## Background
A company that sells kits for small walking robots online needs its own joint actuator: a serial bus robot servo. One servo makes one joint, and a robot carries many. Customers build the robots themselves and return servos with stripped gears or torn leads. Servos also travel loose in kit parcels. We expect to need 20,000 a year. It is a product for the upper middle of the market: cost matters, but returns matter more.

## Goals
- Turn through 300 degrees, 150 each way, and know the position at power-up.
- At 7.4 V: 0.64 N m at stall, 0.21 N m lasting, 545 degrees per second unloaded.
- Carry 1.3 kg on the output coupling in any direction.
- Free play at the output of 1.5 degrees at most.
- Obey serial commands or hobby pulses on one lead, and report position, voltage, current and temperature.
- The lead must not be dragged about as the joint turns, nor torn from its joints by a pull.
- Customers can reach the gears with a screwdriver.

## Constraints
- Mass up to 32 g. Length up to 40 mm. Height along the output axis up to 35 mm, everything included.
- The robot's links grip a body 19.6 mm wide on two opposite faces, 25.0 mm apart. Their ribs need 1.4 mm notches at 2.0 mm pitch, three along each edge, the middle one 17.6 mm from the output axis.
- The next link's bracket is driven on one side. There it centres on a 7.5 mm pilot and takes two 2 mm tapping screws 12 mm apart. On the other side it idles on a 5.8 mm journal, 3.5 mm long, on the same axis.
- The output has the common 25-tooth, 5.9 mm hobby spline, so that other couplings fit.
- Supply 4.8 to 7.4 V from a fused host. The lead is 300 mm long, with a three-pin plug at 2.54 mm pitch.
- Indoor use with household dust, no water. The robot will fall over.

# The design

## What the joint asks of a small motor

545 degrees per second is 91 rpm. A coreless motor that runs at 17,500 rpm unloaded therefore needs a reduction near 190. I take 187:1, which gives 93 rpm.

Through lead and bridge the motor stalls at 1.21 A and 4.6 mN m. With 75 % efficiency over four meshes, 4.6 × 187 × 0.75 = 0.65 N m. The efficiency is an estimate: it needs a PTFE grease with friction of 0.1 or less.

The payload of 1.3 kg is a 13 N load on the horn. The hardest tooth load is in the last mesh at stall: 0.65 N m / 7.2 mm = 90 N.

## Fitting 187:1 between two grip faces

The links fix 25.0 mm across the faces, so height is what runs out first. With floors of 1.0 mm, 23.0 mm is left inside.

| Choice | Taken | Alternative | Why it loses |
|---|---|---|---|
| Motor | 16 mm across, 9.5 long, under the gears | 10 mm across, same volume | 24.3 mm long: too tall upright. Lying in a 40 mm case, it leaves 0.1 mm beside the position sensor and needs a crown gear |
| Gear axes | Four stages on three axes | Each gear on its own axis | In a row, 31.9 mm from motor to output. With motor, wheel and walls the case is 49.7 mm long |
| Second wheel | A cup hanging round the far pin's support | A flat wheel above that support | Lifts the gears 2.4 mm. The pin's upper bush then ends at 24.0 mm, outside the grip face at 23.5 |
| Lead exit | On the output axis, through the idle journal | Far end of the case | Seen from the bracket, the exit would move by up to 54 mm |
| Position sensor | Potentiometer on the output shaft | Magnet and sensor chip | The chip does not wear, but costs more. 300 degrees needs no endless sensor |

The motor stands at the far end. The second gear turns on a pin directly above it, and the first and third gears share the centre pin. From motor to output is 16.9 mm, and the case is 35.8 mm long.

## Four meshes, each stronger than the last

The stress below is force / (face × module), times a tooth-form factor of about 3.

| Stage | Module, teeth | Wheel torque | Force | Face | Tooth stress |
|---|---|---|---|---|---|
| 1 | 0.3, 9:41 | 0.019 N m | 3 N | 0.8 mm | 40 MPa |
| 2 | 0.3, 11:39 | 0.064 N m | 11 N | 1.0 mm | 110 MPa |
| 3 | 0.3, 11:39 | 0.21 N m | 36 N | 1.1 mm | 330 MPa |
| 4 | 0.4, 11:36 | 0.65 N m | 90 N | 2.4 mm | 280 MPa |

Plastic teeth are out of the question in the last two stages. The first wheel can be aluminium, as 7075-T6 lasts at about 160 MPa, and this keeps the fast end light. Pinions are shifted outward by 0.45 module and wheels inward, so the small pinions keep thick roots while the centres stay standard.

On the centre pin, the third gear's two tooth forces add up to about 126 N. Taken as one load at the middle of the 7.4 mm free length, 126 × 7.4 / 4 / 0.33 mm³ = 700 MPa. A hardened 1.5 mm pin carries that: its steel yields above 1,500 MPa, and the lasting torque asks only a third.

The far pin has to stand over the turning motor pinion. A hood on the deck bridges the pinion, open toward the centre pin so that the first wheel can reach in.

## Output shaft and stop

Wheel, journals, spline, stop dog and sensor flat are one piece. It runs in a 6 × 10 × 2.5 ball bearing in the top cover and a 4 × 8 × 2 in the deck, 8.95 mm apart between centres. A 13 N side load at the arms' face puts 13 × 14.7 / 8.95 = 21 N on the upper one. The last mesh at stall adds 51 N, which makes about 73 N. Such a bearing is rated near 200 N static. A picked shim leaves 0.03 mm of end play.

A dog under the wheel meets a lug on the deck at 158 degrees each way, eight beyond the commanded travel. The potentiometer's 333-degree track covers both.

## Holding gear centres in moulded nylon

An aluminium case would roughly double the weight of the mouldings, by an estimated 7 g, and pass 32 g. I choose glass-filled nylon in three pieces: two covers, and a middle case whose deck carries motor and gears.

Each mesh tolerates centres 0.07 mm short. The case screws have 0.1 mm of room a side, and so do the lips at the seams, so neither can align the top cover. Two tapered spigots without play do that. Brass bushes spread the pins' loads where they are highest.

## Board and lead

The board lies at the lower seam beside the motor. It carries the controller, H-bridge, shunt, supply divider and thermistor. The potentiometer's legs go straight through it.

The lead turns a right angle in a grommet moulded onto it. The grommet's head bears on the floor and takes the pull; a slack bow runs on to the solder pads.

## How each piece is made at 20,000 a year

| Piece | Material | Process and what it asks |
|---|---|---|
| Top cover, middle case, bottom cover | PA6-GF30 | Injection moulded; 0.6-degree draft, walls 1.2 mm, pads cored out |
| Horn | PA6-GF30 | Injection moulded over a splined core pin |
| Output gear | 16MnCr5 | Metal injection moulded, tapped, wheel hardened, journals and flat ground |
| Motor pinion | Brass C360 | Turned, broached, hobbed |
| First wheel | Aluminium 7075-T6 | Turned, hobbed |
| Second wheel | 42CrMo4, sold tempered | Turned, hobbed |
| Third wheel | 42CrMo4 | Turned, hobbed, hardened, bore ground |
| First, second, third pinion | 16MnCr5 | Turned, hobbed, case-hardened, seat ground; the seat stays below the tooth roots so that the hob clears it |
| Deck, cover and far bush | Brass C360 | Turned, knurled, bore broached |
| Control board | FR4 | Etched and populated |
| Label | PET | Die-cut |

Bought: motor, potentiometer, two ball bearings, two hardened pins, shims, screws, and the lead with its grommet and plug.

## Assembly and service

1. Press the deck bush in. Fit the motor with its pinion from below and, as its pilot has 0.1 mm of room, hold it toward the far end while two screws go in through the deck.
2. Press the lower bearing in, slide the first gear sideways under the hood, and push both pins in.
3. Add the second gear, the output gear on its shim, the third gear and the pins' shims. Lower the top cover, with its bushes and bearing, onto the spigots.
4. Turn the servo over. Push the potentiometer onto the visible flat and screw it down. Fit the board, then solder legs and motor wires.
5. Slide the bottom cover up the lead and fit four long case screws. Add horn, label and plug, then calibrate.

For service, the horn and the four case screws come off, and the top cover lifts away from the gears.

## Check against the brief

| Target | Verdict |
|---|---|
| 300 degrees, position at power-up | Met; stops at ±158 |
| 0.64 N m stall | 0.65 by calculation; to be tested, as it hangs on the grease |
| 0.21 N m lasting | To be tested; about 0.39 A, so 0.9 W in a winding inside a plastic case |
| 545 degrees per second | 560 by calculation, without the gears' drag; to be tested, as only 3 % is in hand |
| 1.3 kg in any direction | Met by calculation; horn arm at 13 × 2.1 / 0.96 = 28 MPa, where this nylon breaks near 110 when moist. The bracket's screws bite in only 1.2 mm of nylon, which is to be tested |
| Free play 1.5 degrees | 0.9 at nominal; missed at worst. Centres 0.06 mm long make it 1.44, and each 0.01 mm of thin teeth at the last wheel adds 0.08, of runout 0.03. That leaves 0.06 degrees for both: before release the seats' zone must shrink below 0.06 mm, and the last wheel needs limits for thickness and runout |
| Serial or pulses, reports | Provided on the board; to be tested |
| Lead not dragged or torn | Exit on the axis; pull to be tested |
| Gears within reach | Met: five screws |
| 32 g | 28 g as modelled, with the board bare and no weight given for the lead's cores and the grease. These and the board's parts have to stay within 4 g: to be weighed |
| 40 mm long, 35 mm high | Length met: 35.85 over the label. Height missed with the lead, which still has to bend below the journal: 31.65 from journal end to horn screw, but a 6 mm bend that starts at the grommet's stem, 2 mm inside the journal, makes 31.65 − 2 + 6 + 0.5 = 36.15, and 1 mm more when the joint's turn sets the three cores on edge. Before release the cores must leave the grommet as a round bundle, 2.2 mm across, and the bracket needs a guide that holds it to a 4 mm bend but leaves it free to twist. That makes 31.65 − 2 + 4 + 1.1 = 34.75; whether the lead keeps to this and lasts as the joint turns is to be tested |
| Links, bracket, spline, plug | Met at nominal size, but draft narrows the journal to 5.73 at its tip and the body to 19.5 at the grip faces: whether bracket and links allow this slack has to be asked of the company |
| Supply 4.8 to 7.4 V | Provided for on the board; to be tested at 4.8 V. The ratings hold at 7.4 V |
| Dust | Lips at the seams, no seals; to be tested |
| Falls and parcels | To be tested; there is no slip clutch, so shocks reach the teeth. The torque that a fall brings has to be worked out against their strength before release |
| Cost | Not costed; prices at 20,000 a year have to be gathered before release |

The weakest point is the moulded centres. With a position zone of 0.11 mm for the seats, centres could come 0.11 mm short, more than the 0.07 mm that a mesh forgives, or as much too long, which adds 0.64 degrees of play at the last mesh alone. The zone is therefore 0.06 mm, and the first mouldings must be measured and the core pins corrected to hold it. Seats 0.055 mm wide would let pins and bushes shift, so they are moulded 0.005 to 0.035 mm under size and always grip: the far pin by at least 0.002 mm, the knurled bushes by at least 0.005. Both ask for closer control of the moulding. At the tightest, the far pin widens its seat by 0.035 / 1.2 = 2.9 %, near what this nylon bears when dry, and too much for a grip that has to last. This seat needs a narrower band or a moulded-in brass bush before release; whether the boss then stays whole is to be tested. Centres are at most 0.06 mm short, and free play comes to 0.9 + 0.35 at the last mesh + 0.19 at the others = 1.44 degrees, but the gears' runout and tooth thickness come on top: free play and free running are to be checked on the first servos. The model lacks the lead's round bundle and the bracket's guide: what keeps the bundle round, and how the guide sits, have to be worked out on the company's own bracket, of which the brief gives only the fits. The stop lug is nylon and is meant for faults, not for daily use; a stall against it presses with 0.65 N m / 5.4 mm = 120 N, which is to be tested. The potentiometer's track wears, and its maker has to say after how many turns. There is no brake: with the power off, the joint gives way. On a 50 mm link the lasting torque holds 0.43 kg, not 1.3.

design.py (build123d, millimetres) builds the pieces and their assembly, and ends with product, the parts list, where each made piece names the folder of its shop programs. Its other words: bodies: what moves as one, the first standing still; joins: how the copies of a body hold; joints: a tree, each at 0 in the pose drawn; couples: gears, screws, belts and cables; cables: drawn only; order: each copy with the way it comes from, and how far; show: about six seconds of the product at work; stands: false if it is held, hung or bolted down; mounted: what a wall, door or bench holds; part_of: the larger machine; yearly: how many are made in a year; spec: the ratings, loads, sizes and flows of such a product; drives: what moves each axis; tools: tool points with their payload; tolerances: datums, sizes and fits that matter, by piece. Part 1 of 2:

FILE: design.py
import math

from build123d import *


# Case. x runs toward the output (near) end; heights count from the flat underside.
CASE_L, CASE_W, CASE_H = 35.8, 19.6, 22.0
CORNER_R = 3.0
LOWER_SEAM, UPPER_SEAM = 4.9, 17.3
TOP_EDGE_R, BOTTOM_EDGE_R, PAD_EDGE_R = 0.2, 0.4, 0.25
BAND_INSET = 0.05  # the middle band stands back from the covers
DRAFT = 0.6
WALL, FLOOR, RIB = 1.2, 1.0, 0.9
TONGUE_T, TONGUE_H = 0.5, 0.7  # lips at both seams
TONGUE_SIDE_L, TONGUE_END_L = 22.0, 9.0
PLAY = 0.1  # a side, in mouldings
LEAD_IN, THIN_LEAD_IN, BREAK = 0.3, 0.2, 0.1  # the thin one where a wall has no room for more
INSIDE_R = 0.3  # where walls and bosses meet a floor
MERGE = 0.3  # ribs run this far into their walls
OUTPUT_X = 9.0
LIFT = 33.0

# Two tapered spigots seat in the top cover without play: they keep its bearing and bushes in line with the deck's, and take the side load
SPIGOT_D, SPIGOT_H, SPIGOT_TAPER, SPIGOT_X, SPIGOT_Y = 1.6, 1.8, 2, 13.2, 7.9
SPIGOT_POST_R, SPIGOT_SOCKET_R = 1.2, 1.5
SPIGOTS = [(side * SPIGOT_X, side * SPIGOT_Y) for side in (1, -1)]

# Mounting pads, which a robot's link grips
PAD_H = 1.5
PAD_FAR_X, TOP_PAD_NEAR_X, BOTTOM_PAD_NEAR_X = -13.4, 2.1, -5.0
PAD_CORNER_R, TOP_PAD_NEAR_R = 0.7, 4.0
TOP_LOBE_TIP_X, BOTTOM_LOBE_TIP_X = -14.3, -16.6
TOP_LOBE_R, BOTTOM_LOBE_R = 6.4, 4.5
NOTCH_X, NOTCH_PITCH, NOTCH_W, NOTCHES = -8.6, 2.0, 1.4, 3
NOTCH_DEPTH = 1.1

# Pivot boss: journal for the bracket's idle side, and the lead's way out
BOSS_D, BOSS_L = 5.8, 3.5
BOSS_BORE = 4.0

# Screws: thread, length, head diameter, head height
CASE_SCREW = (1.4, 20.0, 2.6, 0.8)
HORN_SCREW = (2.0, 6.0, 4.0, 1.35)
MOTOR_SCREW = (1.4, 3.0, 2.5, 0.5)
SENSOR_SCREW = (1.4, 3.5, 2.5, 0.5)
BOARD_SCREW = (1.4, 4.0, 2.5, 0.5)
TAPPING_PITCH, M1_4_PITCH, M2_PITCH = 0.45, 0.3, 0.4
SCREW_INSET = 2.1
CORNERS = [(i * (CASE_L / 2 - SCREW_INSET), j * (CASE_W / 2 - SCREW_INSET)) for i in (-1, 1) for j in (-1, 1)]
RECESS_W, RECESS_DEPTH = 3.5, 0.9
CLEAR_D, PILOT_D, POST_R, SCREW_BOSS_W, TIP_ROOM = 1.6, 1.2, 1.7, 2.9, 0.5

# Gear train, 187 : 1. Each stage: module, pinion teeth, wheel teeth
STAGES = {1: (0.3, 9, 41), 2: (0.3, 11, 39), 3: (0.3, 11, 39), 4: (0.4, 11, 36)}
PRESSURE_ANGLE = 20
SHIFT = 0.45  # pinions out, wheels in
# Off the teeth's thickness. With the play of bores and journals the horn has 0.9 degrees of backlash, and the centres may be 0.07 short.
PINION_BACKLASH, WHEEL_BACKLASH = 0.005, {1: 0.035, 2: 0.03, 3: 0.03, 4: 0.035}
CENTRES = {n: m * (pinion + wheel) / 2 for n, (m, pinion, wheel) in STAGES.items()}
RATIOS = {n: wheel / pinion for n, (m, pinion, wheel) in STAGES.items()}
CENTRE_X = OUTPUT_X - CENTRES[4]  # pin of the first and third gear
MOTOR_X = CENTRE_X - CENTRES[1]  # motor, and above it the pin of the second gear
PINS = [(CENTRE_X, 0), (MOTOR_X, 0)]
# The moulded seats that set the centres: the zone that their axes lie in, and the bands of their sizes
SEAT_POSITION, BEARING_SEAT_BAND, SMALL_SEAT_BAND = 0.06, "JS11", (-0.035, -0.005)  # the small ones always grip their pins and bushes
BUSH_BAND = (-0.03, 0.0)  # of the bushes' outsides, over the knurl

# Levels of the gear room
DECK_TOP, DECK_T = 12.0, 1.3
DECK_UNDER = DECK_TOP - DECK_T
GAP = 0.2  # between faces that pass each other
WHEEL_GAP = 0.3  # between wheels; end play and rocking on the pins leave 0.12 of it
# Each of the three shafts has a shim, picked from 0.1 to 0.3 thick to suit the mouldings, which leaves it this end play
SHIM_T, END_PLAY, OUTPUT_END_PLAY = 0.2, 0.08, 0.03
PIN_SHIM, OUTPUT_SHIM = (1.55, 3.0), (4.05, 5.5)  # bore, outside
FIRST_Z, FIRST_FACE = DECK_TOP + GAP, 0.8
SECOND_Z, SECOND_FACE = FIRST_Z + FIRST_FACE + WHEEL_GAP, 1.0
OUTPUT_Z, OUTPUT_FACE = SECOND_Z + SECOND_FACE + WHEEL_GAP, 2.4
NOSE_D, NOSE_L = 2.75, 0.25  # on the first pinion: it keeps the third pinion's teeth off the second wheel
FIRST_PINION_FACE = OUTPUT_Z - NOSE_L - FIRST_Z - FIRST_FACE
THIRD_Z, THIRD_FACE = OUTPUT_Z + OUTPUT_FACE + WHEEL_GAP, 1.1
GEARS_TOP = 19.3
CUP_TOP, CUP_ROOF_T, CUP_D, CUP_BORE = THIRD_Z - WHEEL_GAP, 1.3, 8.2, 6.4
THIRD_HUB_D = 6.0
SMALL_SEAT_D, LARGE_SEAT_D = 2.78, 3.7  # where the pinions sit in their wheels
SEAT_PRESS = {2: 0.02, 3: 0.016, 4: 0.02}  # by the pinion's stage: its ground seat is this much over the wheel's bore, and carries the torque
MOTOR_PINION_FACE, MOTOR_PINION_BORE = 1.4, 0.985  # pressed on the motor's h5 shaft until it is flush with the end
MOTOR_PINION_TOP = 13.1

# Gear pins, their bushes, and the hood that carries the far pin over the motor pinion
CENTRE_PIN, FAR_PIN = (1.5, 11.5), (1.2, 8.0)  # diameter, length; a push fit in bushes of their own size, and the far one tight in the hood's boss
GEAR_PLAY = 0.02
DECK_BUSH_D, BUSH_FLANGE_D, COVER_BUSH_D, FAR_BUSH_D, COVER_BUSH_L = 4.5, 5.2, 3.4, 3.0, 2.0
BUSH_PRESS = 0.03  # the bushes are knurled outside, and drawn plain
COVER_BUSH_Z = GEARS_TOP + END_PLAY + SHIM_T
HOOD_D, HOOD_CEILING, HOOD_TOP = 5.8, 13.4, 14.2
HOOD_BOSS_D, HOOD_BOSS_TOP = 4.0, CUP_TOP - CUP_ROOF_T
PIN_STOP_Z = DECK_UNDER + CENTRE_PIN[1] + PLAY  # both pins end just under the floors of their holes in the top cover

# Ball bearings MR106 and MR84: bore, outside, width
UPPER_BEARING, LOWER_BEARING = (6.0, 10.0, 2.5), (4.0, 8.0, 2.0)
SEAT_FLOOR, SEAT_TIGHT = 0.8, 0.05  # the moulded seats are this much under the rings
UPPER_BEARING_Z = CASE_H - SEAT_FLOOR - UPPER_BEARING[2]
LOWER_BEARING_Z = DECK_TOP - LOWER_BEARING[2]
UPPER_HOLE_D, LOWER_HOLE_D = 8.1, 6.0

# Output shaft, with Futaba's 25-tooth horn spline
SHAFT_BOTTOM, SHAFT_TOP = 6.7, 25.7
UPPER_SHOULDER_D, LOWER_SHOULDER_D = 6.4, 4.8
UPPER_SHOULDER_Z, LOWER_SHOULDER_Z = UPPER_BEARING_Z - OUTPUT_END_PLAY, DECK_TOP + SHIM_T
OUTPUT_RECESS_D, OUTPUT_RECESS_DEPTH, ROOT_R = 10.8, 1.3, 0.4
JOURNAL_PLAY = 0.005
SPLINE_D, SPLINE_ROOT_D, SPLINE_TEETH = 5.9, 5.4, 25
SPLINE_L = 4.0  # as long as the horn's socket is deep: the horn seats on the shaft's end, clear of the journal
SPLINE_LAND = 0.25  # of the pitch, at tip and root
FLAT_L, FLAT_TIGHT = 2.9, 0.02  # the flat drives the potentiometer without backlash
THREAD_DEPTH = 6.0
STOP_FROM_R, STOP_TO_R, STOP_DOG_L = 4.4, 6.4, 1.15
STOP_DOG_ANGLE, STOP_LUG_ANGLE = 20, 24  # their radial flanks meet at 158 degrees each way
TRAVEL = 150  # each way, by the controller

# Horn
HORN_L, ARM_T, ARM_TOP = 15.8, 1.2, 25.7
HUB_D, COLLAR_D, COLLAR_TOP, PILOT_HUB_D, HORN_TOP, HORN_EDGE_R = 7.6, 7.8, 25.85, 7.5, 26.8, 0.4
HORN_Z, FUNNEL_L = SHAFT_TOP - SPLINE_L, 0.7
ARM_W, ARM_ROOT_R, HORN_HOLE_D, HORN_HOLE_PITCH = 4.0, 1.0, 1.6, 12.0

# Coreless motor, 7.4 V: 17,500 rpm unloaded, 4.8 mN m and 1.25 A at stall
MOTOR_D, MOTOR_L, MOTOR_CAP_L = 16.0, 9.5, 1.2
MOTOR_PILOT_D, MOTOR_PILOT_H, MOTOR_HUB_D, MOTOR_HUB_H = 4.0, 0.8, 3.0, 1.0
MOTOR_SHAFT_D, MOTOR_PLAY, MOTOR_SCREW_PITCH, MOTOR_THREAD_DEPTH = 1.0, 0.05, 10.0, 2.2
MOTOR_PLATE_T, MOTOR_CAP_T, MAGNET_L, WINDING_D, WINDING_T = 0.8, 0.6, 6.5, 14.2, 0.6
TAB_ANGLE, TAB_L, TAB_W, TAB_T, TAB_Z = 50, 1.0, 1.0, 0.2, 1.7
MOTOR_SCREWS = [(MOTOR_X, side * MOTOR_SCREW_PITCH / 2) for side in (1, -1)]
POCKET_R = MOTOR_D / 2 + PLAY
POCKET_FROM_X, CHEEK_TO_X = MOTOR_X - 3.0, MOTOR_X + 5.0  # the pocket's wall runs into the sides between these

# Potentiometer, 5 kilohm, 333 degrees. It centres itself on the shaft before its ears are screwed down, and its legs go through the board
POT_D, POT_H, POT_ROTOR_D, WIPER_D, WIPER_T = 11.0, 2.1, 5.4, 8.5, 0.6
POT_FLOAT, POT_SIDE_PLAY = 0.15, 0.05  # of its rotor, each way: more than the shaft moves in its bearings
POT_BORE, POT_ACROSS_FLAT = 4.0, 3.5
FLAT_X = POT_ACROSS_FLAT - POT_BORE / 2 + FLAT_TIGHT  # the shaft's flat, from its axis
POT_ROOM = 0.15  # round it and over it, in its pocket
POT_TAIL_L, POT_TAIL_W, POT_EAR_T = 6.5, 6.0, 0.7
POT_LEG_X, POT_LEG_PITCH, POT_LEG_W, POT_LEG_L = 5.6, 1.8, 0.5, 3.3
POT_TOP = LOWER_BEARING_Z - SEAT_FLOOR - POT_ROOM
POT_Z = POT_TOP - POT_H
POT_EAR_X, POT_EAR_Y = 3.2, 6.4
POT_EARS = [(-side * POT_EAR_X, side * POT_EAR_Y) for side in (1, -1)]
POT_SCREWS = [(OUTPUT_X + x, y) for x, y in POT_EARS]

# Control board, screwed to two bosses and resting on two ribs
BOARD_T, BOARD_Z = 1.0, 4.4
BOARD_TOP = BOARD_Z + BOARD_T
BOARD_FAR_X, BOARD_GAP = -1.0, 0.15
BOARD_SCREWS = [(1.6, side * 6.6) for side in (1, -1)]
REST_PITCH, REST_REACH = 9.0, 0.7
MOTOR_PADS = [(2.6, side * 3.9) for side in (1, -1)]
POT_PADS = [(OUTPUT_X + POT_LEG_X, k * POT_LEG_PITCH) for k in (-1, 0, 1)]
LEAD_PAD_PITCH, LEAD_PAD_Y = 2.0, 6.2
LEAD_PADS = [(OUTPUT_X + k * LEAD_PAD_PITCH, LEAD_PAD_Y) for k in (-1, 0, 1)]
WIRE_HOLE_D, LEG_HOLE_D = 0.7, 0.8

# Lead: three cores side by side, 300 long, with Futaba's J plug
CORE_D, CORES = 1.0, ("black", "red", "white")
LEAD_LEAN = 0.7
LEAD_BEND_R, COIL_R, COIL_PITCH, COIL_TURNS, LEAD_TAIL = 6.0, 8.0, 3.6, 3, 15.0
PLUG_L, PLUG_W, PLUG_H, PLUG_PITCH, PLUG_KEY = 14.0, 7.9, 2.7, 2.54, 0.9
MOTOR_WIRE_D, MOTOR_WIRE_BOW = 0.7, (0.6, 6.4)

# The grommet comes moulded onto the lead, which turns a right angle in it. Its head bears on the floor, between two ribs
GROMMET_L, GROMMET_W, GROMMET_T, GROMMET_SQUEEZE = 2.5, 5.4, 1.9, 0.1
ELBOW_R, ELBOW_Z, KEY_RIB_H = 3.0, 1.0, 1.2  # the cores' bend, and the height above the floor at which they leave the head

# Label on the far end
LABEL_H, LABEL_T = 11.6, 0.1
LABEL_W, LABEL_R = 13.0, 0.5

UP = (Align.CENTER, Align.CENTER, Align.MIN)
DOWN = (Align.CENTER, Align.CENTER, Align.MAX)


def level(z):
    return Plane.XY.offset(z)


def at(z, *places):
    return Locations(*[(x, y, z) for x, y in places])


def top_edges(builder):
    return builder.edges().group_by(Axis.Z)[-1]


def bottom_edges(builder):
    return builder.edges().group_by(Axis.Z)[0]


def rim(builder, d, z):
    """The circular edges of diameter d at height z."""
    circles = builder.edges().filter_by(GeomType.CIRCLE)
    return [e for e in circles if abs(2 * e.radius - d) < 0.01 and abs(e.arc_center.Z - z) < 0.01]


def floor_edges(builder, z):
    """The border of the largest flat face at height z."""
    flats = builder.faces().filter_by(Plane.XY).filter_by_position(Axis.Z, z - 0.01, z + 0.01)
    return flats.sort_by(SortBy.AREA)[-1].outer_wire().edges()


def tip_d(module, teeth, shift):
    return module * (teeth + 2 + 2 * shift)


def polar(r, degrees):
    return r * math.cos(math.radians(degrees)), r * math.sin(math.radians(degrees))


# ---------------------------------------------------------------- case


def outline(z, inset=0.0):
    with BuildSketch(level(z)) as plan:
        RectangleRounded(CASE_L - 2 * inset, CASE_W - 2 * inset, CORNER_R - inset)
    return plan.sketch


def room_plan(z, post_r, spigots=()):
    """What the walls, the four screw posts and the spigots' posts leave free."""
    with BuildSketch(level(z)) as plan:
        RectangleRounded(CASE_L - 2 * WALL, CASE_W - 2 * WALL, CORNER_R - WALL)
        with Locations(*CORNERS):
            Circle(post_r, mode=Mode.SUBTRACT)
        for x, y in spigots:
            SlotCenterPoint((math.copysign(CASE_L / 2, x), y), (x, y), 2 * SPIGOT_POST_R, mode=Mode.SUBTRACT)
        fillet(plan.vertices(), 0.5)
    return plan.sketch


def spigot_r(height):
    return SPIGOT_D / 2 - height * math.tan(math.radians(SPIGOT_TAPER))


def tongue_plan(z, play=0.0):
    """The four lips along the inner edge of the walls; with play, their rebates."""
    inward = 2 * play
    with BuildSketch(level(z)) as plan:
        with GridLocations(0, CASE_W - 2 * WALL + TONGUE_T - inward, 1, 2):
            Rectangle(TONGUE_SIDE_L + 4 * play, TONGUE_T + 2 * play + inward)
        with GridLocations(CASE_L - 2 * WALL + TONGUE_T - inward, 0, 2, 1):
            Rectangle(TONGUE_T + 2 * play + inward, TONGUE_END_L + 4 * play)
    return plan.sketch


def tongue_tips(builder, z):
    """The outer edges of the lips' free ends, at height z."""
    x, y = CASE_L / 2 - WALL + TONGUE_T, CASE_W / 2 - WALL + TONGUE_T
    ends = builder.edges().filter_by_position(Axis.Z, z - 0.01, z + 0.01).filter_by(GeomType.LINE)
    return [e for e in ends if abs(abs(e.center().X) - x) < 0.01 or abs(abs(e.center().Y) - y) < 0.01]


def pad_plan(z, near_x, near_r, lobe_tip_x, lobe_r):
    with BuildSketch(level(z)) as plan:
        with Locations(((PAD_FAR_X + near_x) / 2, 0)):
            Rectangle(near_x - PAD_FAR_X, CASE_W)
        fillet(plan.vertices().group_by(Axis.X)[0], PAD_CORNER_R)
        fillet(plan.vertices().group_by(Axis.X)[-1], near_r)
        with Locations((lobe_tip_x + lobe_r, 0)):
            Circle(lobe_r)
        fillet([v for v in plan.vertices() if abs(v.X - PAD_FAR_X) < 0.01 and abs(v.Y) < lobe_r], PAD_CORNER_R)
    return plan.sketch


def pad_hollow(z, near_x, near_r, bosses=()):
    """Cores a pad out from inside, clear of its notches and round its bosses."""
    with BuildSketch(level(z)) as plan:
        with Locations(((PAD_FAR_X + near_x) / 2, 0)):
            RectangleRounded(near_x - PAD_FAR_X - 2 * FLOOR, CASE_W - 2 * (NOTCH_DEPTH + FLOOR), near_r)
        for boss in bosses:
            with Locations(boss):
                Circle(COVER_BUSH_D / 2 + RIB, mode=Mode.SUBTRACT)
    return plan.sketch


def notch_plan(z):
    with BuildSketch(level(z)) as plan:
        with Locations((NOTCH_X, 0)), GridLocations(NOTCH_PITCH, CASE_W, NOTCHES, 2):
            SlotOverall(2 * NOTCH_DEPTH, NOTCH_W, rotation=90)
    return plan.sketch


def rest_plan(z):
    """Two ribs on the near wall, for the board's free end."""
    with BuildSketch(level(z)) as plan:
        with Locations((CASE_L / 2 - WALL - (REST_REACH - MERGE) / 2, 0)), GridLocations(0, REST_PITCH, 1, 2):
            Rectangle(REST_REACH + MERGE, RIB)
    return plan.sketch


def screw_boss_plan(z, places):
    """Screw bosses that run into the side walls."""
    with BuildSketch(level(z)) as plan:
        for x, y in places:
            with Locations(Location((x, y), 0 if y > 0 else 180)):
                Circle(SCREW_BOSS_W / 2)
                Rectangle(SCREW_BOSS_W, CASE_W / 2 - WALL + MERGE - abs(y), align=(Align.CENTER, Align.MIN))
    return plan.sketch


def pot_plan(z, play=0.0):
    with BuildSketch(level(z)) as plan:
        Circle(POT_D / 2 + play)
        Rectangle(POT_TAIL_L + play, POT_TAIL_W + 2 * play, align=(Align.MIN, Align.CENTER))
    return plan.sketch


def pot_wall_plan(z):
    """The wall round the potentiometer with the bosses of its ears, tied to the motor pocket under the deck bush."""
    with BuildSketch(level(z)) as plan:
        add(screw_boss_plan(0, POT_SCREWS))
        with Locations((OUTPUT_X, 0)):
            Circle(POT_D / 2 + RIB)
            Rectangle(POT_TAIL_L, POT_TAIL_W + 2 * RIB, align=(Align.MIN, Align.CENTER))
            Rectangle(OUTPUT_X - MOTOR_X - POCKET_R - RIB / 2, 2 * RIB, align=(Align.MAX, Align.CENTER))
    return plan.sketch


def sector_plan(z, from_r, to_r, angle, toward=0):
    """A stop with radial flanks."""
    with BuildSketch(level(z)) as plan:
        corners = ((from_r, -1), (to_r, -1), (to_r, 1), (from_r, 1))
        Polygon(*[polar(r, toward + side * angle / 2) for r, side in corners], align=None)
    return plan.sketch


def window_plan(z):
    """Opening under the hood: the motor's pilot, and the first wheel's way to the pinion."""
    module, _, teeth = STAGES[1]
    from_x = CENTRE_X - tip_d(module, teeth, -SHIFT) / 2 - GAP
    reach = HOOD_D / 2 + INSIDE_R + BREAK
    with BuildSketch(level(z)) as plan:
        with Locations((from_x, 0)):
            Rectangle(MOTOR_X + reach - from_x, 2 * reach, align=(Align.MIN, Align.CENTER))
        with Locations((MOTOR_X, 0)):
            Circle((MOTOR_PILOT_D + PLAY) / 2)
    return plan.sketch


def motor_wall_plan(z):
    """The motor pocket's wall, from side to side of the case."""
    across = CASE_W - 2 * WALL + RIB
    with BuildSketch(level(z)) as plan:
        with Locations((MOTOR_X, 0)):
            Circle(POCKET_R + RIB)
        with Locations((POCKET_FROM_X, 0)):
            Rectangle(CHEEK_TO_X - POCKET_FROM_X, across, align=(Align.MIN, Align.CENTER))
            Rectangle(CASE_L, across, align=(Align.MIN, Align.CENTER), mode=Mode.INTERSECT)
    return plan.sketch


def make_top_cover():
    ceiling = CASE_H - FLOOR
    seat_d, seat_depth = UPPER_BEARING[1] - SEAT_TIGHT, UPPER_BEARING[2]
    boss_z = COVER_BUSH_Z + GAP
    with BuildPart() as cover:
        # shell and pad
        extrude(outline(UPPER_SEAM), CASE_H - UPPER_SEAM, taper=DRAFT)
        fillet(top_edges(cover), TOP_EDGE_R)
        pad = pad_plan(UPPER_SEAM, TOP_PAD_NEAR_X, TOP_PAD_NEAR_R, TOP_LOBE_TIP_X, TOP_LOBE_R)
        extrude(pad, CASE_H + PAD_H - UPPER_SEAM, taper=DRAFT)
        fillet(top_edges(cover), PAD_EDGE_R)
        extrude(notch_plan(CASE_H), PAD_H, mode=Mode.SUBTRACT)
        extrude(room_plan(UPPER_SEAM, RECESS_W / 2 + RIB), ceiling - UPPER_SEAM, taper=DRAFT, mode=Mode.SUBTRACT)
        fillet(floor_edges(cover, ceiling), INSIDE_R)
        extrude(pad_hollow(ceiling, TOP_PAD_NEAR_X, TOP_PAD_NEAR_R - FLOOR, PINS), PAD_H, mode=Mode.SUBTRACT)
        fillet(floor_edges(cover, ceiling + PAD_H), INSIDE_R)
        extrude(tongue_plan(UPPER_SEAM, PLAY), TONGUE_H + 2 * PLAY, mode=Mode.SUBTRACT)
        # sockets of the spigots
        with BuildSketch(level(UPPER_SEAM)), Locations(*SPIGOTS):
            Circle(SPIGOT_SOCKET_R)
        extrude(amount=ceiling - UPPER_SEAM, taper=-DRAFT)
        with at(UPPER_SEAM, *SPIGOTS):
            Cone(SPIGOT_D / 2, spigot_r(SPIGOT_H + GAP), SPIGOT_H + GAP, align=UP, mode=Mode.SUBTRACT)
        # bosses of the gear pins and seat of the upper bearing
        with at(boss_z, *PINS):
            Cylinder(COVER_BUSH_D / 2 + RIB, ceiling - boss_z, align=UP)
        with at(UPPER_BEARING_Z, (OUTPUT_X, 0)):
            Cylinder(seat_d / 2 + RIB, ceiling - UPPER_BEARING_Z, align=UP)
        fillet(rim(cover, seat_d + 2 * RIB, ceiling), INSIDE_R)
        with at(boss_z, (CENTRE_X, 0)):
            Box(CENTRES[4] / 2, RIB, ceiling - boss_z, align=(Align.MIN, Align.CENTER, Align.MIN))
        with at(UPPER_BEARING_Z, (OUTPUT_X, 0)):
            Cylinder(seat_d / 2, seat_depth, align=UP, mode=Mode.SUBTRACT)
            Cylinder(UPPER_HOLE_D / 2, seat_depth + SEAT_FLOOR, align=UP, mode=Mode.SUBTRACT)
        for axis, bush_d, (pin_d, _) in zip(PINS, (COVER_BUSH_D, FAR_BUSH_D), (CENTRE_PIN, FAR_PIN)):
            with at(COVER_BUSH_Z, axis):
                Cylinder(bush_d / 2, COVER_BUSH_L, align=UP, mode=Mode.SUBTRACT)
                Cylinder(pin_d / 2 + PLAY, PIN_STOP_Z - COVER_BUSH_Z, align=UP, mode=Mode.SUBTRACT)
        chamfer(rim(cover, seat_d, UPPER_BEARING_Z) + rim(cover, COVER_BUSH_D, boss_z) + rim(cover, FAR_BUSH_D, boss_z), LEAD_IN)
        # screw recesses, open to the corners
        with BuildSketch(level(CASE_H - RECESS_DEPTH)):
            for x, y in CORNERS:
                SlotCenterPoint((x + math.copysign(1, x), y + math.copysign(1, y)), (x, y), RECESS_W)
        extrude(amount=RECESS_DEPTH, mode=Mode.SUBTRACT)
        with at(UPPER_SEAM, *CORNERS):
            Cylinder(CLEAR_D / 2, CASE_H - UPPER_SEAM, align=UP, mode=Mode.SUBTRACT)
    return cover.part


def make_middle_case():
    seat_d = LOWER_BEARING[1] - SEAT_TIGHT
    pocket_z, ear_z, lip_z = BOARD_TOP + GAP, POT_Z + POT_EAR_T, LOWER_SEAM - TONGUE_H
    lean = (DECK_UNDER - pocket_z) * math.tan(math.radians(DRAFT))
    with BuildPart() as case:
        # walls, deck and lips
        extrude(outline(LOWER_SEAM, BAND_INSET), UPPER_SEAM - LOWER_SEAM, taper=DRAFT)
        extrude(room_plan(UPPER_SEAM, POST_R, SPIGOTS), UPPER_SEAM - DECK_TOP, dir=(0, 0, -1), taper=DRAFT, mode=Mode.SUBTRACT)
        extrude(room_plan(LOWER_SEAM, POST_R), DECK_UNDER - LOWER_SEAM, taper=DRAFT, mode=Mode.SUBTRACT)
        fillet(floor_edges(case, DECK_TOP) + floor_edges(case, DECK_UNDER), INSIDE_R)
        extrude(tongue_plan(UPPER_SEAM), TONGUE_H)
        extrude(tongue_plan(lip_z), TONGUE_H)
        chamfer(tongue_tips(case, UPPER_SEAM + TONGUE_H) + tongue_tips(case, lip_z), THIN_LEAD_IN)
        # spigots
        with at(UPPER_SEAM, *SPIGOTS):
            Cone(SPIGOT_D / 2, spigot_r(SPIGOT_H), SPIGOT_H, align=UP)
        chamfer(top_edges(case), LEAD_IN)
        # motor pocket
        extrude(motor_wall_plan(pocket_z), DECK_UNDER - pocket_z, taper=-DRAFT)
        with at(pocket_z, (MOTOR_X - POCKET_R - MERGE, 0)):
            Box(RIB + MERGE, 2 * RIB, DECK_UNDER - pocket_z, align=UP)
        with at(pocket_z, (MOTOR_X, 0)):
            Cone(POCKET_R + lean, POCKET_R, DECK_UNDER - pocket_z, align=UP, mode=Mode.SUBTRACT)
            Cone(POCKET_R + LEAD_IN, POCKET_R, LEAD_IN, align=UP, mode=Mode.SUBTRACT)
        with at(DECK_UNDER, *MOTOR_SCREWS):
            Cylinder(CLEAR_D / 2, DECK_T, align=UP, mode=Mode.SUBTRACT)
        # hood over the motor pinion with the far pin's boss, and the deck bush's seat
        with at(DECK_TOP, (MOTOR_X, 0)):
            Cylinder(HOOD_D / 2, HOOD_TOP - DECK_TOP, align=UP)
            Cylinder(HOOD_BOSS_D / 2, HOOD_BOSS_TOP - DECK_TOP, align=UP)
        fillet(rim(case, HOOD_D, DECK_TOP) + rim(case, HOOD_BOSS_D, HOOD_TOP), INSIDE_R)
        extrude(window_plan(DECK_UNDER), HOOD_CEILING - DECK_UNDER, mode=Mode.SUBTRACT)
        with at(HOOD_TOP, (MOTOR_X, 0)):
            Cylinder(FAR_PIN[0] / 2, HOOD_BOSS_TOP - HOOD_TOP, align=UP, mode=Mode.SUBTRACT)
        with at(DECK_UNDER, (CENTRE_X, 0)):
            Cylinder(DECK_BUSH_D / 2, DECK_T, align=UP, mode=Mode.SUBTRACT)
        chamfer(rim(case, FAR_PIN[0], HOOD_BOSS_TOP), THIN_LEAD_IN)
        chamfer(rim(case, DECK_BUSH_D, DECK_TOP), BREAK)
        # stop lug
        lug = sector_plan(DECK_TOP, STOP_FROM_R, CASE_L / 2 - WALL + MERGE - OUTPUT_X, STOP_LUG_ANGLE)
        extrude(lug.moved(Pos(OUTPUT_X, 0)), OUTPUT_Z - WHEEL_GAP - DECK_TOP)
        # keyed pocket of the potentiometer, and the bosses that its ears lie on
        extrude(pot_wall_plan(ear_z), DECK_UNDER - ear_z, taper=-DRAFT)
        extrude(pot_plan(POT_Z, POT_ROOM).moved(Pos(OUTPUT_X, 0)), POT_H + POT_ROOM, mode=Mode.SUBTRACT)
        with at(ear_z, (OUTPUT_X, 0)):
            Cone(POT_D / 2 + POT_ROOM + THIN_LEAD_IN, POT_D / 2, POT_ROOM + THIN_LEAD_IN, align=UP, mode=Mode.SUBTRACT)
        with at(POT_Z, *POT_SCREWS):
            Cylinder(PILOT_D / 2, SENSOR_SCREW[1] + TIP_ROOM, align=UP, mode=Mode.SUBTRACT)
        # seat of the lower bearing
        with at(LOWER_BEARING_Z, (OUTPUT_X, 0)):
            Cylinder(seat_d / 2, DECK_TOP - LOWER_BEARING_Z, align=UP, mode=Mode.SUBTRACT)
            Cylinder(LOWER_HOLE_D / 2, SEAT_FLOOR, align=DOWN, mode=Mode.SUBTRACT)
        chamfer(rim(case, seat_d, DECK_TOP), LEAD_IN)
        # bosses and rests of the board
        extrude(screw_boss_plan(BOARD_TOP, BOARD_SCREWS), DECK_UNDER - BOARD_TOP, taper=-DRAFT)
        extrude(rest_plan(BOARD_TOP), DECK_UNDER - BOARD_TOP, taper=-DRAFT)
        with at(BOARD_Z, *BOARD_SCREWS):
            Cylinder(PILOT_D / 2, BOARD_SCREW[1] + TIP_ROOM, align=UP, mode=Mode.SUBTRACT)
        chamfer(rim(case, PILOT_D, ear_z) + rim(case, PILOT_D, BOARD_TOP), THIN_LEAD_IN)
        with at(LOWER_SEAM, *CORNERS):
            Cylinder(CLEAR_D / 2, UPPER_SEAM - LOWER_SEAM, align=UP, mode=Mode.SUBTRACT)
    return case.part


def make_bottom_cover():
    pilot_z = CASE_H - RECESS_DEPTH - CASE_SCREW[1] - TIP_ROOM
    down = (0, 0, -1)
    with BuildPart() as cover:
        # shell and pad
        extrude(outline(LOWER_SEAM), LOWER_SEAM, dir=down, taper=DRAFT)
        fillet(bottom_edges(cover), BOTTOM_EDGE_R)
        pad = pad_plan(LOWER_SEAM, BOTTOM_PAD_NEAR_X, PAD_CORNER_R, BOTTOM_LOBE_TIP_X, BOTTOM_LOBE_R)
        extrude(pad, LOWER_SEAM + PAD_H, dir=down, taper=DRAFT)
        fillet(bottom_edges(cover), PAD_EDGE_R)
        extrude(notch_plan(-PAD_H), PAD_H, mode=Mode.SUBTRACT)
        extrude(room_plan(LOWER_SEAM, POST_R), LOWER_SEAM - FLOOR, dir=down, taper=DRAFT, mode=Mode.SUBTRACT)
        fillet(floor_edges(cover, FLOOR), INSIDE_R)
        extrude(pad_hollow(FLOOR - PAD_H, BOTTOM_PAD_NEAR_X, PAD_CORNER_R), PAD_H, mode=Mode.SUBTRACT)
        with at(FLOOR - PAD_H, (BOTTOM_LOBE_TIP_X + BOTTOM_LOBE_R, 0)):
            Cylinder(BOTTOM_LOBE_R - FLOOR, PAD_H, align=UP, mode=Mode.SUBTRACT)
        fillet(floor_edges(cover, FLOOR - PAD_H), INSIDE_R)
        extrude(tongue_plan(LOWER_SEAM, PLAY), -TONGUE_H - 2 * PLAY, mode=Mode.SUBTRACT)
        # ribs that keep the grommet from turning
        with at(FLOOR, (OUTPUT_X, 0)), GridLocations(GROMMET_W + 2 * PLAY + RIB, 0, 2, 1):
            Box(RIB, GROMMET_W, KEY_RIB_H, align=UP)
        chamfer(cover.edges().filter_by(Axis.Y).filter_by_position(Axis.Z, FLOOR + KEY_RIB_H - 0.01, FLOOR + KEY_RIB_H + 0.01), THIN_LEAD_IN)
        # pivot boss
        with at(0, (OUTPUT_X, 0)):
            Cone(BOSS_D / 2 - BOSS_L * math.tan(math.radians(DRAFT)), BOSS_D / 2, BOSS_L, align=DOWN)
        fillet(bottom_edges(cover), PAD_EDGE_R)
        with at(FLOOR, (OUTPUT_X, 0)):
            Cone(BOSS_BORE / 2 - (BOSS_L + FLOOR) * math.tan(math.radians(DRAFT)), BOSS_BORE / 2, BOSS_L + FLOOR, align=DOWN, mode=Mode.SUBTRACT)
        chamfer(rim(cover, BOSS_BORE, FLOOR), LEAD_IN)
        fillet(bottom_edges(cover).sort_by(SortBy.RADIUS)[0], PAD_EDGE_R)
        with at(pilot_z, *CORNERS):
            Cylinder(PILOT_D / 2, LOWER_SEAM - pilot_z, align=UP, mode=Mode.SUBTRACT)
        chamfer(rim(cover, PILOT_D, LOWER_SEAM), LEAD_IN)
    return cover.part


def make_label():
    with BuildPart() as label:
        with BuildSketch():
            RectangleRounded(LABEL_H, LABEL_W, LABEL_R)
        extrude(amount=LABEL_T)
    return label.part


# ---------------------------------------------------------------- gears


def toothed(z, module, teeth, shift, backlash):
    """Involute outline at height z with a tooth on +x."""
    angle = math.radians(PRESSURE_ANGLE)
    pitch_r = module * teeth / 2
    base_r, root_r = pitch_r * math.cos(angle), pitch_r + module * (shift - 1.25)
    tip_r = tip_d(module, teeth, shift) / 2
    thickness = module * (math.pi / 2 + 2 * shift * math.tan(angle)) - backlash

    def half_tooth(r):
        roll = math.acos(min(base_r / r, 1))
        return math.degrees(thickness / (2 * pitch_r) + math.tan(angle) - angle - math.tan(roll) + roll)

    foot_r = root_r + 0.25 * module  # below it the gap is rounded
    flank = [(r, half_tooth(r)) for r in (foot_r + (tip_r - foot_r) * k / 5 for k in range(6))]
    with BuildSketch(level(z)) as plan:
        with BuildLine():
            for tooth in range(teeth):
                turn, step = tooth * 360 / teeth, 360 / teeth
                rising = [polar(r, turn - half) for r, half in flank]
                falling = [polar(r, turn + half) for r, half in reversed(flank)]
                Spline(rising)
                ThreePointArc(rising[-1], polar(tip_r, turn), falling[0])
                Spline(falling)
                ThreePointArc(falling[-1], polar(root_r, turn + step / 2), polar(foot_r, turn + step - flank[0][1]))
        make_face()
    return plan.sketch


def pinion_teeth(stage, z=0):
    module, teeth, _ = STAGES[stage]
    return toothed(z, module, teeth, SHIFT, PINION_BACKLASH)


def wheel_teeth(stage, z=0):
    module, _, teeth = STAGES[stage]
    return toothed(z, module, teeth, -SHIFT, WHEEL_BACKLASH[stage])


def spline_teeth(z):
    """Straight-flanked serration."""
    step, tip_r, root_r = 360 / SPLINE_TEETH, SPLINE_D / 2, SPLINE_ROOT_D / 2
    tooth = ((root_r, (SPLINE_LAND - 1) / 2), (tip_r, -SPLINE_LAND / 2), (tip_r, SPLINE_LAND / 2), (root_r, (1 - SPLINE_LAND) / 2))
    with BuildSketch(level(z)) as plan:
        Polygon(*[polar(r, (k + part) * step) for k in range(SPLINE_TEETH) for r, part in tooth], align=None)
    return plan.sketch


def pinion(stage, face, seat_d, seat_l, pin_d, mouth_z, nose_l=0.0):
    """Teeth from z = 0 to face; below them the seat that is pressed into the wheel, above them a plain nose. The pin enters at mouth_z."""
    with BuildPart() as gear:
        Cylinder((seat_d + SEAT_PRESS[stage]) / 2, seat_l, align=DOWN)
        chamfer(bottom_edges(gear), THIN_LEAD_IN)
        extrude(pinion_teeth(stage), face)
        if nose_l:
            with Locations((0, 0, face)):
                Cylinder(NOSE_D / 2, nose_l, align=UP)
        Hole((pin_d + GEAR_PLAY) / 2)
        chamfer(rim(gear, pin_d + GEAR_PLAY, mouth_z), LEAD_IN)
    return gear.part


def make_motor_pinion():
    with BuildPart() as gear:
        extrude(pinion_teeth(1), MOTOR_PINION_FACE)
        Hole(MOTOR_PINION_BORE / 2)
        chamfer(rim(gear, MOTOR_PINION_BORE, 0), THIN_LEAD_IN)
    return gear.part


def make_first_wheel():
    with BuildPart() as wheel:
        extrude(wheel_teeth(1), FIRST_FACE)
        Hole(SMALL_SEAT_D / 2)
        chamfer(rim(wheel, SMALL_SEAT_D, FIRST_FACE), BREAK)
    return wheel.part


def make_first_pinion():
    return pinion(2, FIRST_PINION_FACE, SMALL_SEAT_D, FIRST_FACE, CENTRE_PIN[0], FIRST_PINION_FACE + NOSE_L, NOSE_L)


def make_second_wheel():
    """A cup: its toothed rim hangs down round the hood."""
    with BuildPart() as wheel:
        extrude(wheel_teeth(2), SECOND_FACE)
        Cylinder(CUP_D / 2, CUP_TOP - SECOND_Z, align=UP)
        chamfer(top_edges(wheel), LEAD_IN)
        Cylinder(CUP_BORE / 2, CUP_TOP - CUP_ROOF_T - SECOND_Z, align=UP, mode=Mode.SUBTRACT)
        Hole(SMALL_SEAT_D / 2)
        chamfer(rim(wheel, SMALL_SEAT_D, CUP_TOP - SECOND_Z), BREAK)
    return wheel.part


def make_second_pinion():
    return pinion(3, GEARS_TOP - CUP_TOP, SMALL_SEAT_D, CUP_ROOF_T, FAR_PIN[0], -CUP_ROOF_T)


def make_third_wheel():
    with BuildPart() as wheel:
        extrude(wheel_teeth(3), THIRD_FACE)
        Cylinder(THIRD_HUB_D / 2, GEARS_TOP - THIRD_Z, align=UP)
        Hole(LARGE_SEAT_D / 2)
        chamfer(rim(wheel, LARGE_SEAT_D, 0), BREAK)
    return wheel.part


def make_third_pinion():
    return pinion(4, THIRD_Z - OUTPUT_Z, LARGE_SEAT_D, GEARS_TOP - THIRD_Z, CENTRE_PIN[0], THIRD_Z - OUTPUT_Z)


def output_gear(stock=0.0, threaded=True):
    """Wheel, journals, stop dog, horn spline and sensor flat in one; z counts as in the case. stock is for grinding, on a diameter."""
    upper_d, lower_d = UPPER_BEARING[0] - JOURNAL_PLAY + stock, LOWER_BEARING[0] - JOURNAL_PLAY + stock
    wheel_top = OUTPUT_Z + OUTPUT_FACE
    with BuildPart() as gear:
        extrude(wheel_teeth(4, OUTPUT_Z), OUTPUT_FACE)
        with Locations((0, 0, wheel_top)):
            Cylinder(OUTPUT_RECESS_D / 2, OUTPUT_RECESS_DEPTH, align=DOWN, mode=Mode.SUBTRACT)
        for d, z0, z1 in (
            (lower_d, SHAFT_BOTTOM, LOWER_SHOULDER_Z),
            (LOWER_SHOULDER_D, LOWER_SHOULDER_Z, OUTPUT_Z),
            (UPPER_SHOULDER_D, OUTPUT_Z, UPPER_SHOULDER_Z),
            (upper_d, UPPER_SHOULDER_Z, SHAFT_TOP - SPLINE_L),
        ):
            with Locations((0, 0, z0)):
                Cylinder(d / 2, z1 - z0, align=UP)
        with Locations((FLAT_X + stock / 2, 0, SHAFT_BOTTOM)):
            Box(lower_d, lower_d, FLAT_L, align=(Align.MIN, Align.CENTER, Align.MIN), mode=Mode.SUBTRACT)
        chamfer(bottom_edges(gear), LEAD_IN + stock / 2)
        fillet(rim(gear, OUTPUT_RECESS_D, wheel_top - OUTPUT_RECESS_DEPTH) + rim(gear, UPPER_SHOULDER_D, wheel_top - OUTPUT_RECESS_DEPTH), ROOT_R)
        extrude(spline_teeth(SHAFT_TOP - SPLINE_L), SPLINE_L)
        with BuildSketch(Plane.XZ), Locations((SPLINE_D / 2, SHAFT_TOP)):
            Polygon((-LEAD_IN, 0), (LEAD_IN, -2 * LEAD_IN), (LEAD_IN, 0), align=None)
        revolve(axis=Axis.Z, mode=Mode.SUBTRACT)
        extrude(sector_plan(OUTPUT_Z, STOP_FROM_R, STOP_TO_R, STOP_DOG_ANGLE, toward=180), -STOP_DOG_L)
        with Locations((0, 0, SHAFT_TOP)):
            Cylinder((HORN_SCREW[0] - M2_PITCH) / 2, SHAFT_TOP - SHAFT_BOTTOM, align=DOWN, mode=Mode.SUBTRACT)
            if threaded:
                Cylinder(HORN_SCREW[0] / 2, THREAD_DEPTH, align=DOWN, mode=Mode.SUBTRACT)
    return gear.part


def make_output_gear():
    return output_gear()


def bush(d, length, pin_d, flange_t=0.0):
    """The pin enters through the flange, or at z = 0 if there is none; the other end goes first into the moulding."""
    with BuildPart() as sleeve:
        Cylinder((d + BUSH_PRESS) / 2, length, align=UP)
        chamfer(bottom_edges(sleeve) if flange_t else top_edges(sleeve), THIN_LEAD_IN)
        if flange_t:
            with Locations((0, 0, length)):
                Cylinder(BUSH_FLANGE_D / 2, flange_t, align=UP)
        Hole(pin_d / 2)
        chamfer(rim(sleeve, pin_d, length + flange_t if flange_t else 0), THIN_LEAD_IN if flange_t else LEAD_IN)
    return sleeve.part


def make_deck_bush():
    """Its flange lies on the deck, and the first wheel runs on it."""
    return bush(DECK_BUSH_D, DECK_T, CENTRE_PIN[0], FIRST_Z - DECK_TOP)


def make_cover_bush():
    return bush(COVER_BUSH_D, COVER_BUSH_L, CENTRE_PIN[0])


def make_far_bush():
    return bush(FAR_BUSH_D, COVER_BUSH_L, FAR_PIN[0])


def make_horn():
    """Two arms on a splined hub; z counts as in the case."""
    arm_z = ARM_TOP - ARM_T
    with BuildPart() as horn:
        with BuildSketch(level(arm_z)) as arms:
            SlotOverall(HORN_L, ARM_W)
            Circle(COLLAR_D / 2)
            fillet([v for v in arms.vertices() if abs(v.Y) > 1 and abs(v.X) < COLLAR_D / 2], ARM_ROOT_R)
            with GridLocations(HORN_HOLE_PITCH, 0, 2, 1):
                Circle(HORN_HOLE_D / 2, mode=Mode.SUBTRACT)
        extrude(amount=ARM_T)
        for d, z0, z1 in ((HUB_D, HORN_Z, arm_z), (COLLAR_D, ARM_TOP, COLLAR_TOP), (PILOT_HUB_D, COLLAR_TOP, HORN_TOP)):
            with Locations((0, 0, z0)):
                Cylinder(d / 2, z1 - z0, align=UP)
        fillet(top_edges(horn), HORN_EDGE_R)
        # socket for Futaba's 25-tooth spline, a push fit without play, with a funnel that runs into its teeth
        extrude(spline_teeth(HORN_Z), SHAFT_TOP - HORN_Z, mode=Mode.SUBTRACT)
        with Locations((0, 0, HORN_Z)):
            Cone(SPLINE_D / 2 + LEAD_IN, SPLINE_ROOT_D / 2 - BREAK, FUNNEL_L, align=UP, mode=Mode.SUBTRACT)
        with Locations((0, 0, SHAFT_TOP)):
            Cylinder(HORN_SCREW[0] / 2 + PLAY, HORN_TOP - SHAFT_TOP, align=UP, mode=Mode.SUBTRACT)
    return horn.part


# ---------------------------------------------------------------- board


def board_plan():
    with BuildSketch() as plan:
        with Locations((BOARD_FAR_X, 0)):
            Rectangle(CASE_L / 2 - WALL - BOARD_GAP - BOARD_FAR_X, CASE_W - 2 * (WALL + BOARD_GAP), align=(Align.MIN, Align.CENTER))
        with Locations((MOTOR_X, 0)):
            Circle(MOTOR_D / 2 + 2 * BOARD_GAP, mode=Mode.SUBTRACT)
        with Locations(*CORNERS):
            Circle(POST_R + BOARD_GAP, mode=Mode.SUBTRACT)
        fillet(plan.vertices(), 0.6)
    return plan.sketch


def make_board():
    with BuildPart() as board:
        extrude(board_plan(), BOARD_T)
        for places, d in ((LEAD_PADS + MOTOR_PADS, WIRE_HOLE_D), (POT_PADS, LEG_HOLE_D), (BOARD_SCREWS, CLEAR_D)):
            with Locations(*places):
                Hole(d / 2)
    return board.part


# ---------------------------------------------------------------- bought parts


def make_motor():
    """Steel shell with its front plate, inner magnet, brush cap and two solder tabs; the front face is z = 0."""
    room_l = MOTOR_L - MOTOR_PLATE_T - MOTOR_CAP_T
    with BuildPart() as motor:
        Cylinder(MOTOR_D / 2, MOTOR_L - MOTOR_CAP_L, align=DOWN)
        fillet(top_edges(motor), PAD_EDGE_R)
        Cylinder(MOTOR_D / 2 - GAP, MOTOR_L, align=DOWN)
        Cylinder(MOTOR_HUB_D / 2, MOTOR_L + MOTOR_HUB_H, align=DOWN)
        Cylinder(MOTOR_PILOT_D / 2, MOTOR_PILOT_H, align=UP)
        with Locations(*[Location((0, 0, TAB_Z - DECK_UNDER), (0, 0, side * TAB_ANGLE)) for side in (1, -1)]):
            Box(MOTOR_D / 2 + TAB_L, TAB_W, TAB_T, align=(Align.MIN, Align.CENTER, Align.CENTER))
        with Locations((0, 0, -MOTOR_PLATE_T)):
            Cylinder(WINDING_D / 2 + GAP, room_l, align=DOWN, mode=Mode.SUBTRACT)
            Cylinder(WINDING_D / 2 - WINDING_T - GAP, MAGNET_L, align=DOWN)
        with GridLocations(0, MOTOR_SCREW_PITCH, 1, 2):
            Cylinder(MOTOR_SCREW[0] / 2, MOTOR_THREAD_DEPTH, align=DOWN, mode=Mode.SUBTRACT)
        with Locations((0, 0, -MOTOR_L)):
            Cylinder((MOTOR_SHAFT_D + MOTOR_PLAY) / 2, MOTOR_L + MOTOR_PILOT_H, align=UP, mode=Mode.SUBTRACT)
    return motor.part


def make_motor_rotor():
    """Shaft, commutator and the cup winding that turns between magnet and shell."""
    cup_floor = -MOTOR_PLATE_T - MAGNET_L - GAP
    with BuildPart() as rotor:
        with Locations((0, 0, cup_floor - WINDING_T)):
            Cylinder(WINDING_D / 2, MAGNET_L + WINDING_T, align=UP)
            Cylinder(MOTOR_HUB_D / 2, MOTOR_L - MOTOR_CAP_T - MOTOR_PLAY + cup_floor - WINDING_T, align=DOWN)
        with Locations((0, 0, cup_floor)):
            Cylinder(WINDING_D / 2 - WINDING_T, MAGNET_L, align=UP, mode=Mode.SUBTRACT)
        with Locations((0, 0, -MOTOR_L)):
            Cylinder(MOTOR_SHAFT_D / 2, MOTOR_L + MOTOR_PINION_TOP - DECK_UNDER, align=UP)
        chamfer(top_edges(rotor), BREAK)
    return rotor.part


def make_potentiometer():
    with BuildPart() as pot:
        extrude(pot_plan(0), POT_H)
        with BuildSketch():
            SlotCenterPoint((0, 0), POT_EARS[0], SCREW_BOSS_W)
            with Locations(*POT_EARS):
                Circle(CLEAR_D / 2, mode=Mode.SUBTRACT)
        extrude(amount=POT_EAR_T)
        Hole(POT_ROTOR_D / 2 + POT_SIDE_PLAY)
        with Locations((0, 0, POT_H / 2)):
            Cylinder(WIPER_D / 2 + GAP, WIPER_T + 2 * POT_FLOAT, mode=Mode.SUBTRACT)
        with Locations((POT_LEG_X, 0)), GridLocations(0, POT_LEG_PITCH, 1, 3):
            Box(TAB_T, POT_LEG_W, POT_LEG_L, align=DOWN)
    return pot.part


def make_potentiometer_rotor():
    with BuildPart() as rotor:
        Cylinder(POT_ROTOR_D / 2, POT_H, align=UP)
        with Locations((0, 0, POT_H / 2)):
            Cylinder(WIPER_D / 2, WIPER_T)
        with BuildSketch():
            Circle(POT_BORE / 2)
            with Locations((POT_ACROSS_FLAT - POT_BORE / 2, 0)):
                Rectangle(POT_BORE, POT_BORE, align=(Align.MIN, Align.CENTER), mode=Mode.SUBTRACT)
        extrude(amount=POT_H, mode=Mode.SUBTRACT)
        chamfer(rotor.faces().sort_by(Axis.Z)[-1].inner_wires()[0].edges(), LEAD_IN)
    return rotor.part


def inner_ring(bore, outside, width):
    with BuildPart() as ring:
        Cylinder((bore + 0.3 * (outside - bore)) / 2, width, align=UP)
        Hole(bore / 2)
        chamfer(rim(ring, bore, 0) + rim(ring, bore, width), BREAK)
    return ring.part


def outer_ring(bore, outside, width):
    with BuildPart() as ring:
        Cylinder(outside / 2, width, align=UP)
        chamfer(ring.edges().filter_by(GeomType.CIRCLE), BREAK)
        with Locations((0, 0, 0), (0, 0, width)):
            Cylinder((bore + 0.72 * (outside - bore)) / 2, 2 * GAP, mode=Mode.SUBTRACT)
        Hole((bore + 0.33 * (outside - bore)) / 2)
    return ring.part


def pin(d, length):
    with BuildPart() as dowel:
        Cylinder(d / 2, length, align=UP)
        chamfer(dowel.edges().filter_by(GeomType.CIRCLE), BREAK)
    return dowel.part


def shim(bore, outside):
    with BuildPart() as washer:
        Cylinder(outside / 2, SHIM_T, align=UP)
        Hole(bore / 2)
    return washer.part


def screw(d, length, head_d, head_h):
    """Pan head with a cross recess; the shank points down from z = 0."""
    with BuildPart() as body:
        with BuildSketch(Plane.XZ) as half:
            with BuildLine():
                Polyline((0, head_h), (0, -length), (0.35 * d, -length), (d / 2, 0.15 * d - length), (d / 2, 0), (head_d / 2, 0), (head_d / 2, 0.7 * head_h))
                TangentArc((0, head_h), (head_d / 2, 0.7 * head_h), tangent=(1, 0))
            make_face()
            fillet(half.vertices().group_by(Axis.X)[-1].sort_by(Axis.Y)[-1], 0.3 * head_h)
        revolve(axis=Axis.Z)
        for plane in (Plane.XZ, Plane.YZ):
            with BuildSketch(plane):
                Polygon((-0.6 * d, head_h), (-0.15 * d, 0.1 * head_h), (0.15 * d, 0.1 * head_h), (0.6 * d, head_h), align=None)
            extrude(amount=0.12 * d, both=True, mode=Mode.SUBTRACT)
    return body.part

def make_grommet():
    """Its head lies on z = 0. The hollow is what the three cores fill: up through the stem, and out toward +y."""
    bend_z = ELBOW_Z - ELBOW_R
    with BuildPart() as grommet:
        with Locations((0, ELBOW_R, 0)):
            Box(GROMMET_W, ELBOW_R + GROMMET_W / 2, GROMMET_T, align=(Align.CENTER, Align.MAX, Align.MIN))
        fillet(grommet.edges().filter_by(Axis.Z), PAD_CORNER_R)
        Cylinder((BOSS_BORE + GROMMET_SQUEEZE) / 2, GROMMET_L, align=DOWN)
        chamfer(bottom_edges(grommet), LEAD_IN)
        with BuildSketch(level(bend_z)) as cores:
            SlotOverall(len(CORES) * CORE_D, CORE_D)
        extrude(amount=-GROMMET_L, mode=Mode.SUBTRACT)
        revolve(cores.sketch, Axis((0, ELBOW_R, bend_z), (-1, 0, 0)), 90, mode=Mode.SUBTRACT)
    return grommet.part


def make_plug():
    """Futaba J plug: three sockets at 2.54 pitch and a keying rib. The cores enter at y = 0."""
    lying = (Align.CENTER, Align.MAX, Align.MIN)
    with BuildPart() as plug:
        Box(PLUG_W, PLUG_L, PLUG_H, align=lying)
        with Locations(((PLUG_W + PLUG_KEY) / 2, -0.3 * PLUG_L, 0)):
            Box(PLUG_KEY, 0.7 * PLUG_L, PLUG_KEY, align=lying)
        with Locations(*[(k * PLUG_PITCH, 0, 0) for k in (-1, 0, 1)]):
            with Locations((0, -PLUG_L, PLUG_H / 2)):
                Box(0.9, PLUG_L, 0.9, mode=Mode.SUBTRACT)
            with Locations((0, 0, PLUG_H / 2)):
                Box(1.7, 2 * CORE_D, 1.7, mode=Mode.SUBTRACT)
            with Locations((0, -0.6 * PLUG_L, PLUG_H)):
                Box(1.5, 3.0, 0.8, mode=Mode.SUBTRACT)
    return plug.part


# ---------------------------------------------------------------- wiring

LEAD_X = OUTPUT_X + LEAD_LEAN
COIL_X, COIL_Y = LEAD_X - COIL_R, -LEAD_BEND_R
PLUG_AT = (LEAD_X + COIL_TURNS * COIL_PITCH, COIL_Y - LEAD_TAIL, 0)


def way(*points):
    return [["case", list(place), list(direction)] for place, direction in points]


def lead_core(k):
    """Core k = -1, 0 or 1: from its pad in a slack bow to the grommet, down through the boss, then coiled flat on the floor."""
    side, down, front = k * CORE_D, (0, 0, -1), (0, -1, 0)
    elbow_z = LIFT + FLOOR + ELBOW_Z
    points = [
        ((*LEAD_PADS[k + 1], LIFT + BOARD_Z), (0, *polar(1, -105))),
        ((OUTPUT_X + side, ELBOW_R, elbow_z), front),
        ((OUTPUT_X + side, 0, elbow_z - ELBOW_R), down),
        ((OUTPUT_X + side, 0, LIFT + FLOOR - GROMMET_L), down),
        ((LEAD_X + side, 0, LEAD_BEND_R + CORE_D / 2), down),
    ]
    for turn in range(0, 360 * COIL_TURNS + 1, 60):
        x, y = polar(COIL_R + side + COIL_PITCH * turn / 360, -turn)
        points.append(((COIL_X + x, COIL_Y + y, CORE_D / 2), (*polar(1, -turn - 90), 0)))
    points.append(((PLUG_AT[0] + k * PLUG_PITCH, PLUG_AT[1] - CORE_D, PLUG_H / 2), front))
    return way(*points)


def motor_wire(side):
    """From the motor's tab in a slack bow to its pad."""
    x, y = polar(MOTOR_D / 2 + TAB_L, side * TAB_ANGLE)
    bow_x, bow_y = MOTOR_WIRE_BOW
    return way(
        ((MOTOR_X + x, y, LIFT + TAB_Z), (1, 0, 0)),
        ((bow_x, side * bow_y, LIFT + TAB_Z), (*polar(1, -side * 35), 0)),
        ((*MOTOR_PADS[side < 0], LIFT + BOARD_Z), (0, 0, 1)),
    )


def place(x, z, turn=0, y=0, flip=False):
    """A place in the case, turned about its upright axis."""
    return Location((x, y, LIFT + z)) * Rot(0, 0, turn) * Rot(180 * flip, 0, 0)


def gap_toward(stage, direction):
    """Turn of a stage's wheel that faces its pinion with a gap."""
    return direction + 180 / STAGES[stage][2]


if __name__ == "__main__":
    pin_shim, case_screw = shim(*PIN_SHIM), screw(*CASE_SCREW)
    motor_screw, sensor_screw, board_screw = screw(*MOTOR_SCREW), screw(*SENSOR_SCREW), screw(*BOARD_SCREW)
    label_z = (LOWER_SEAM + UPPER_SEAM) / 2
    label_x = BAND_INSET - CASE_L / 2 + (label_z - LOWER_SEAM) * math.tan(math.radians(DRAFT))
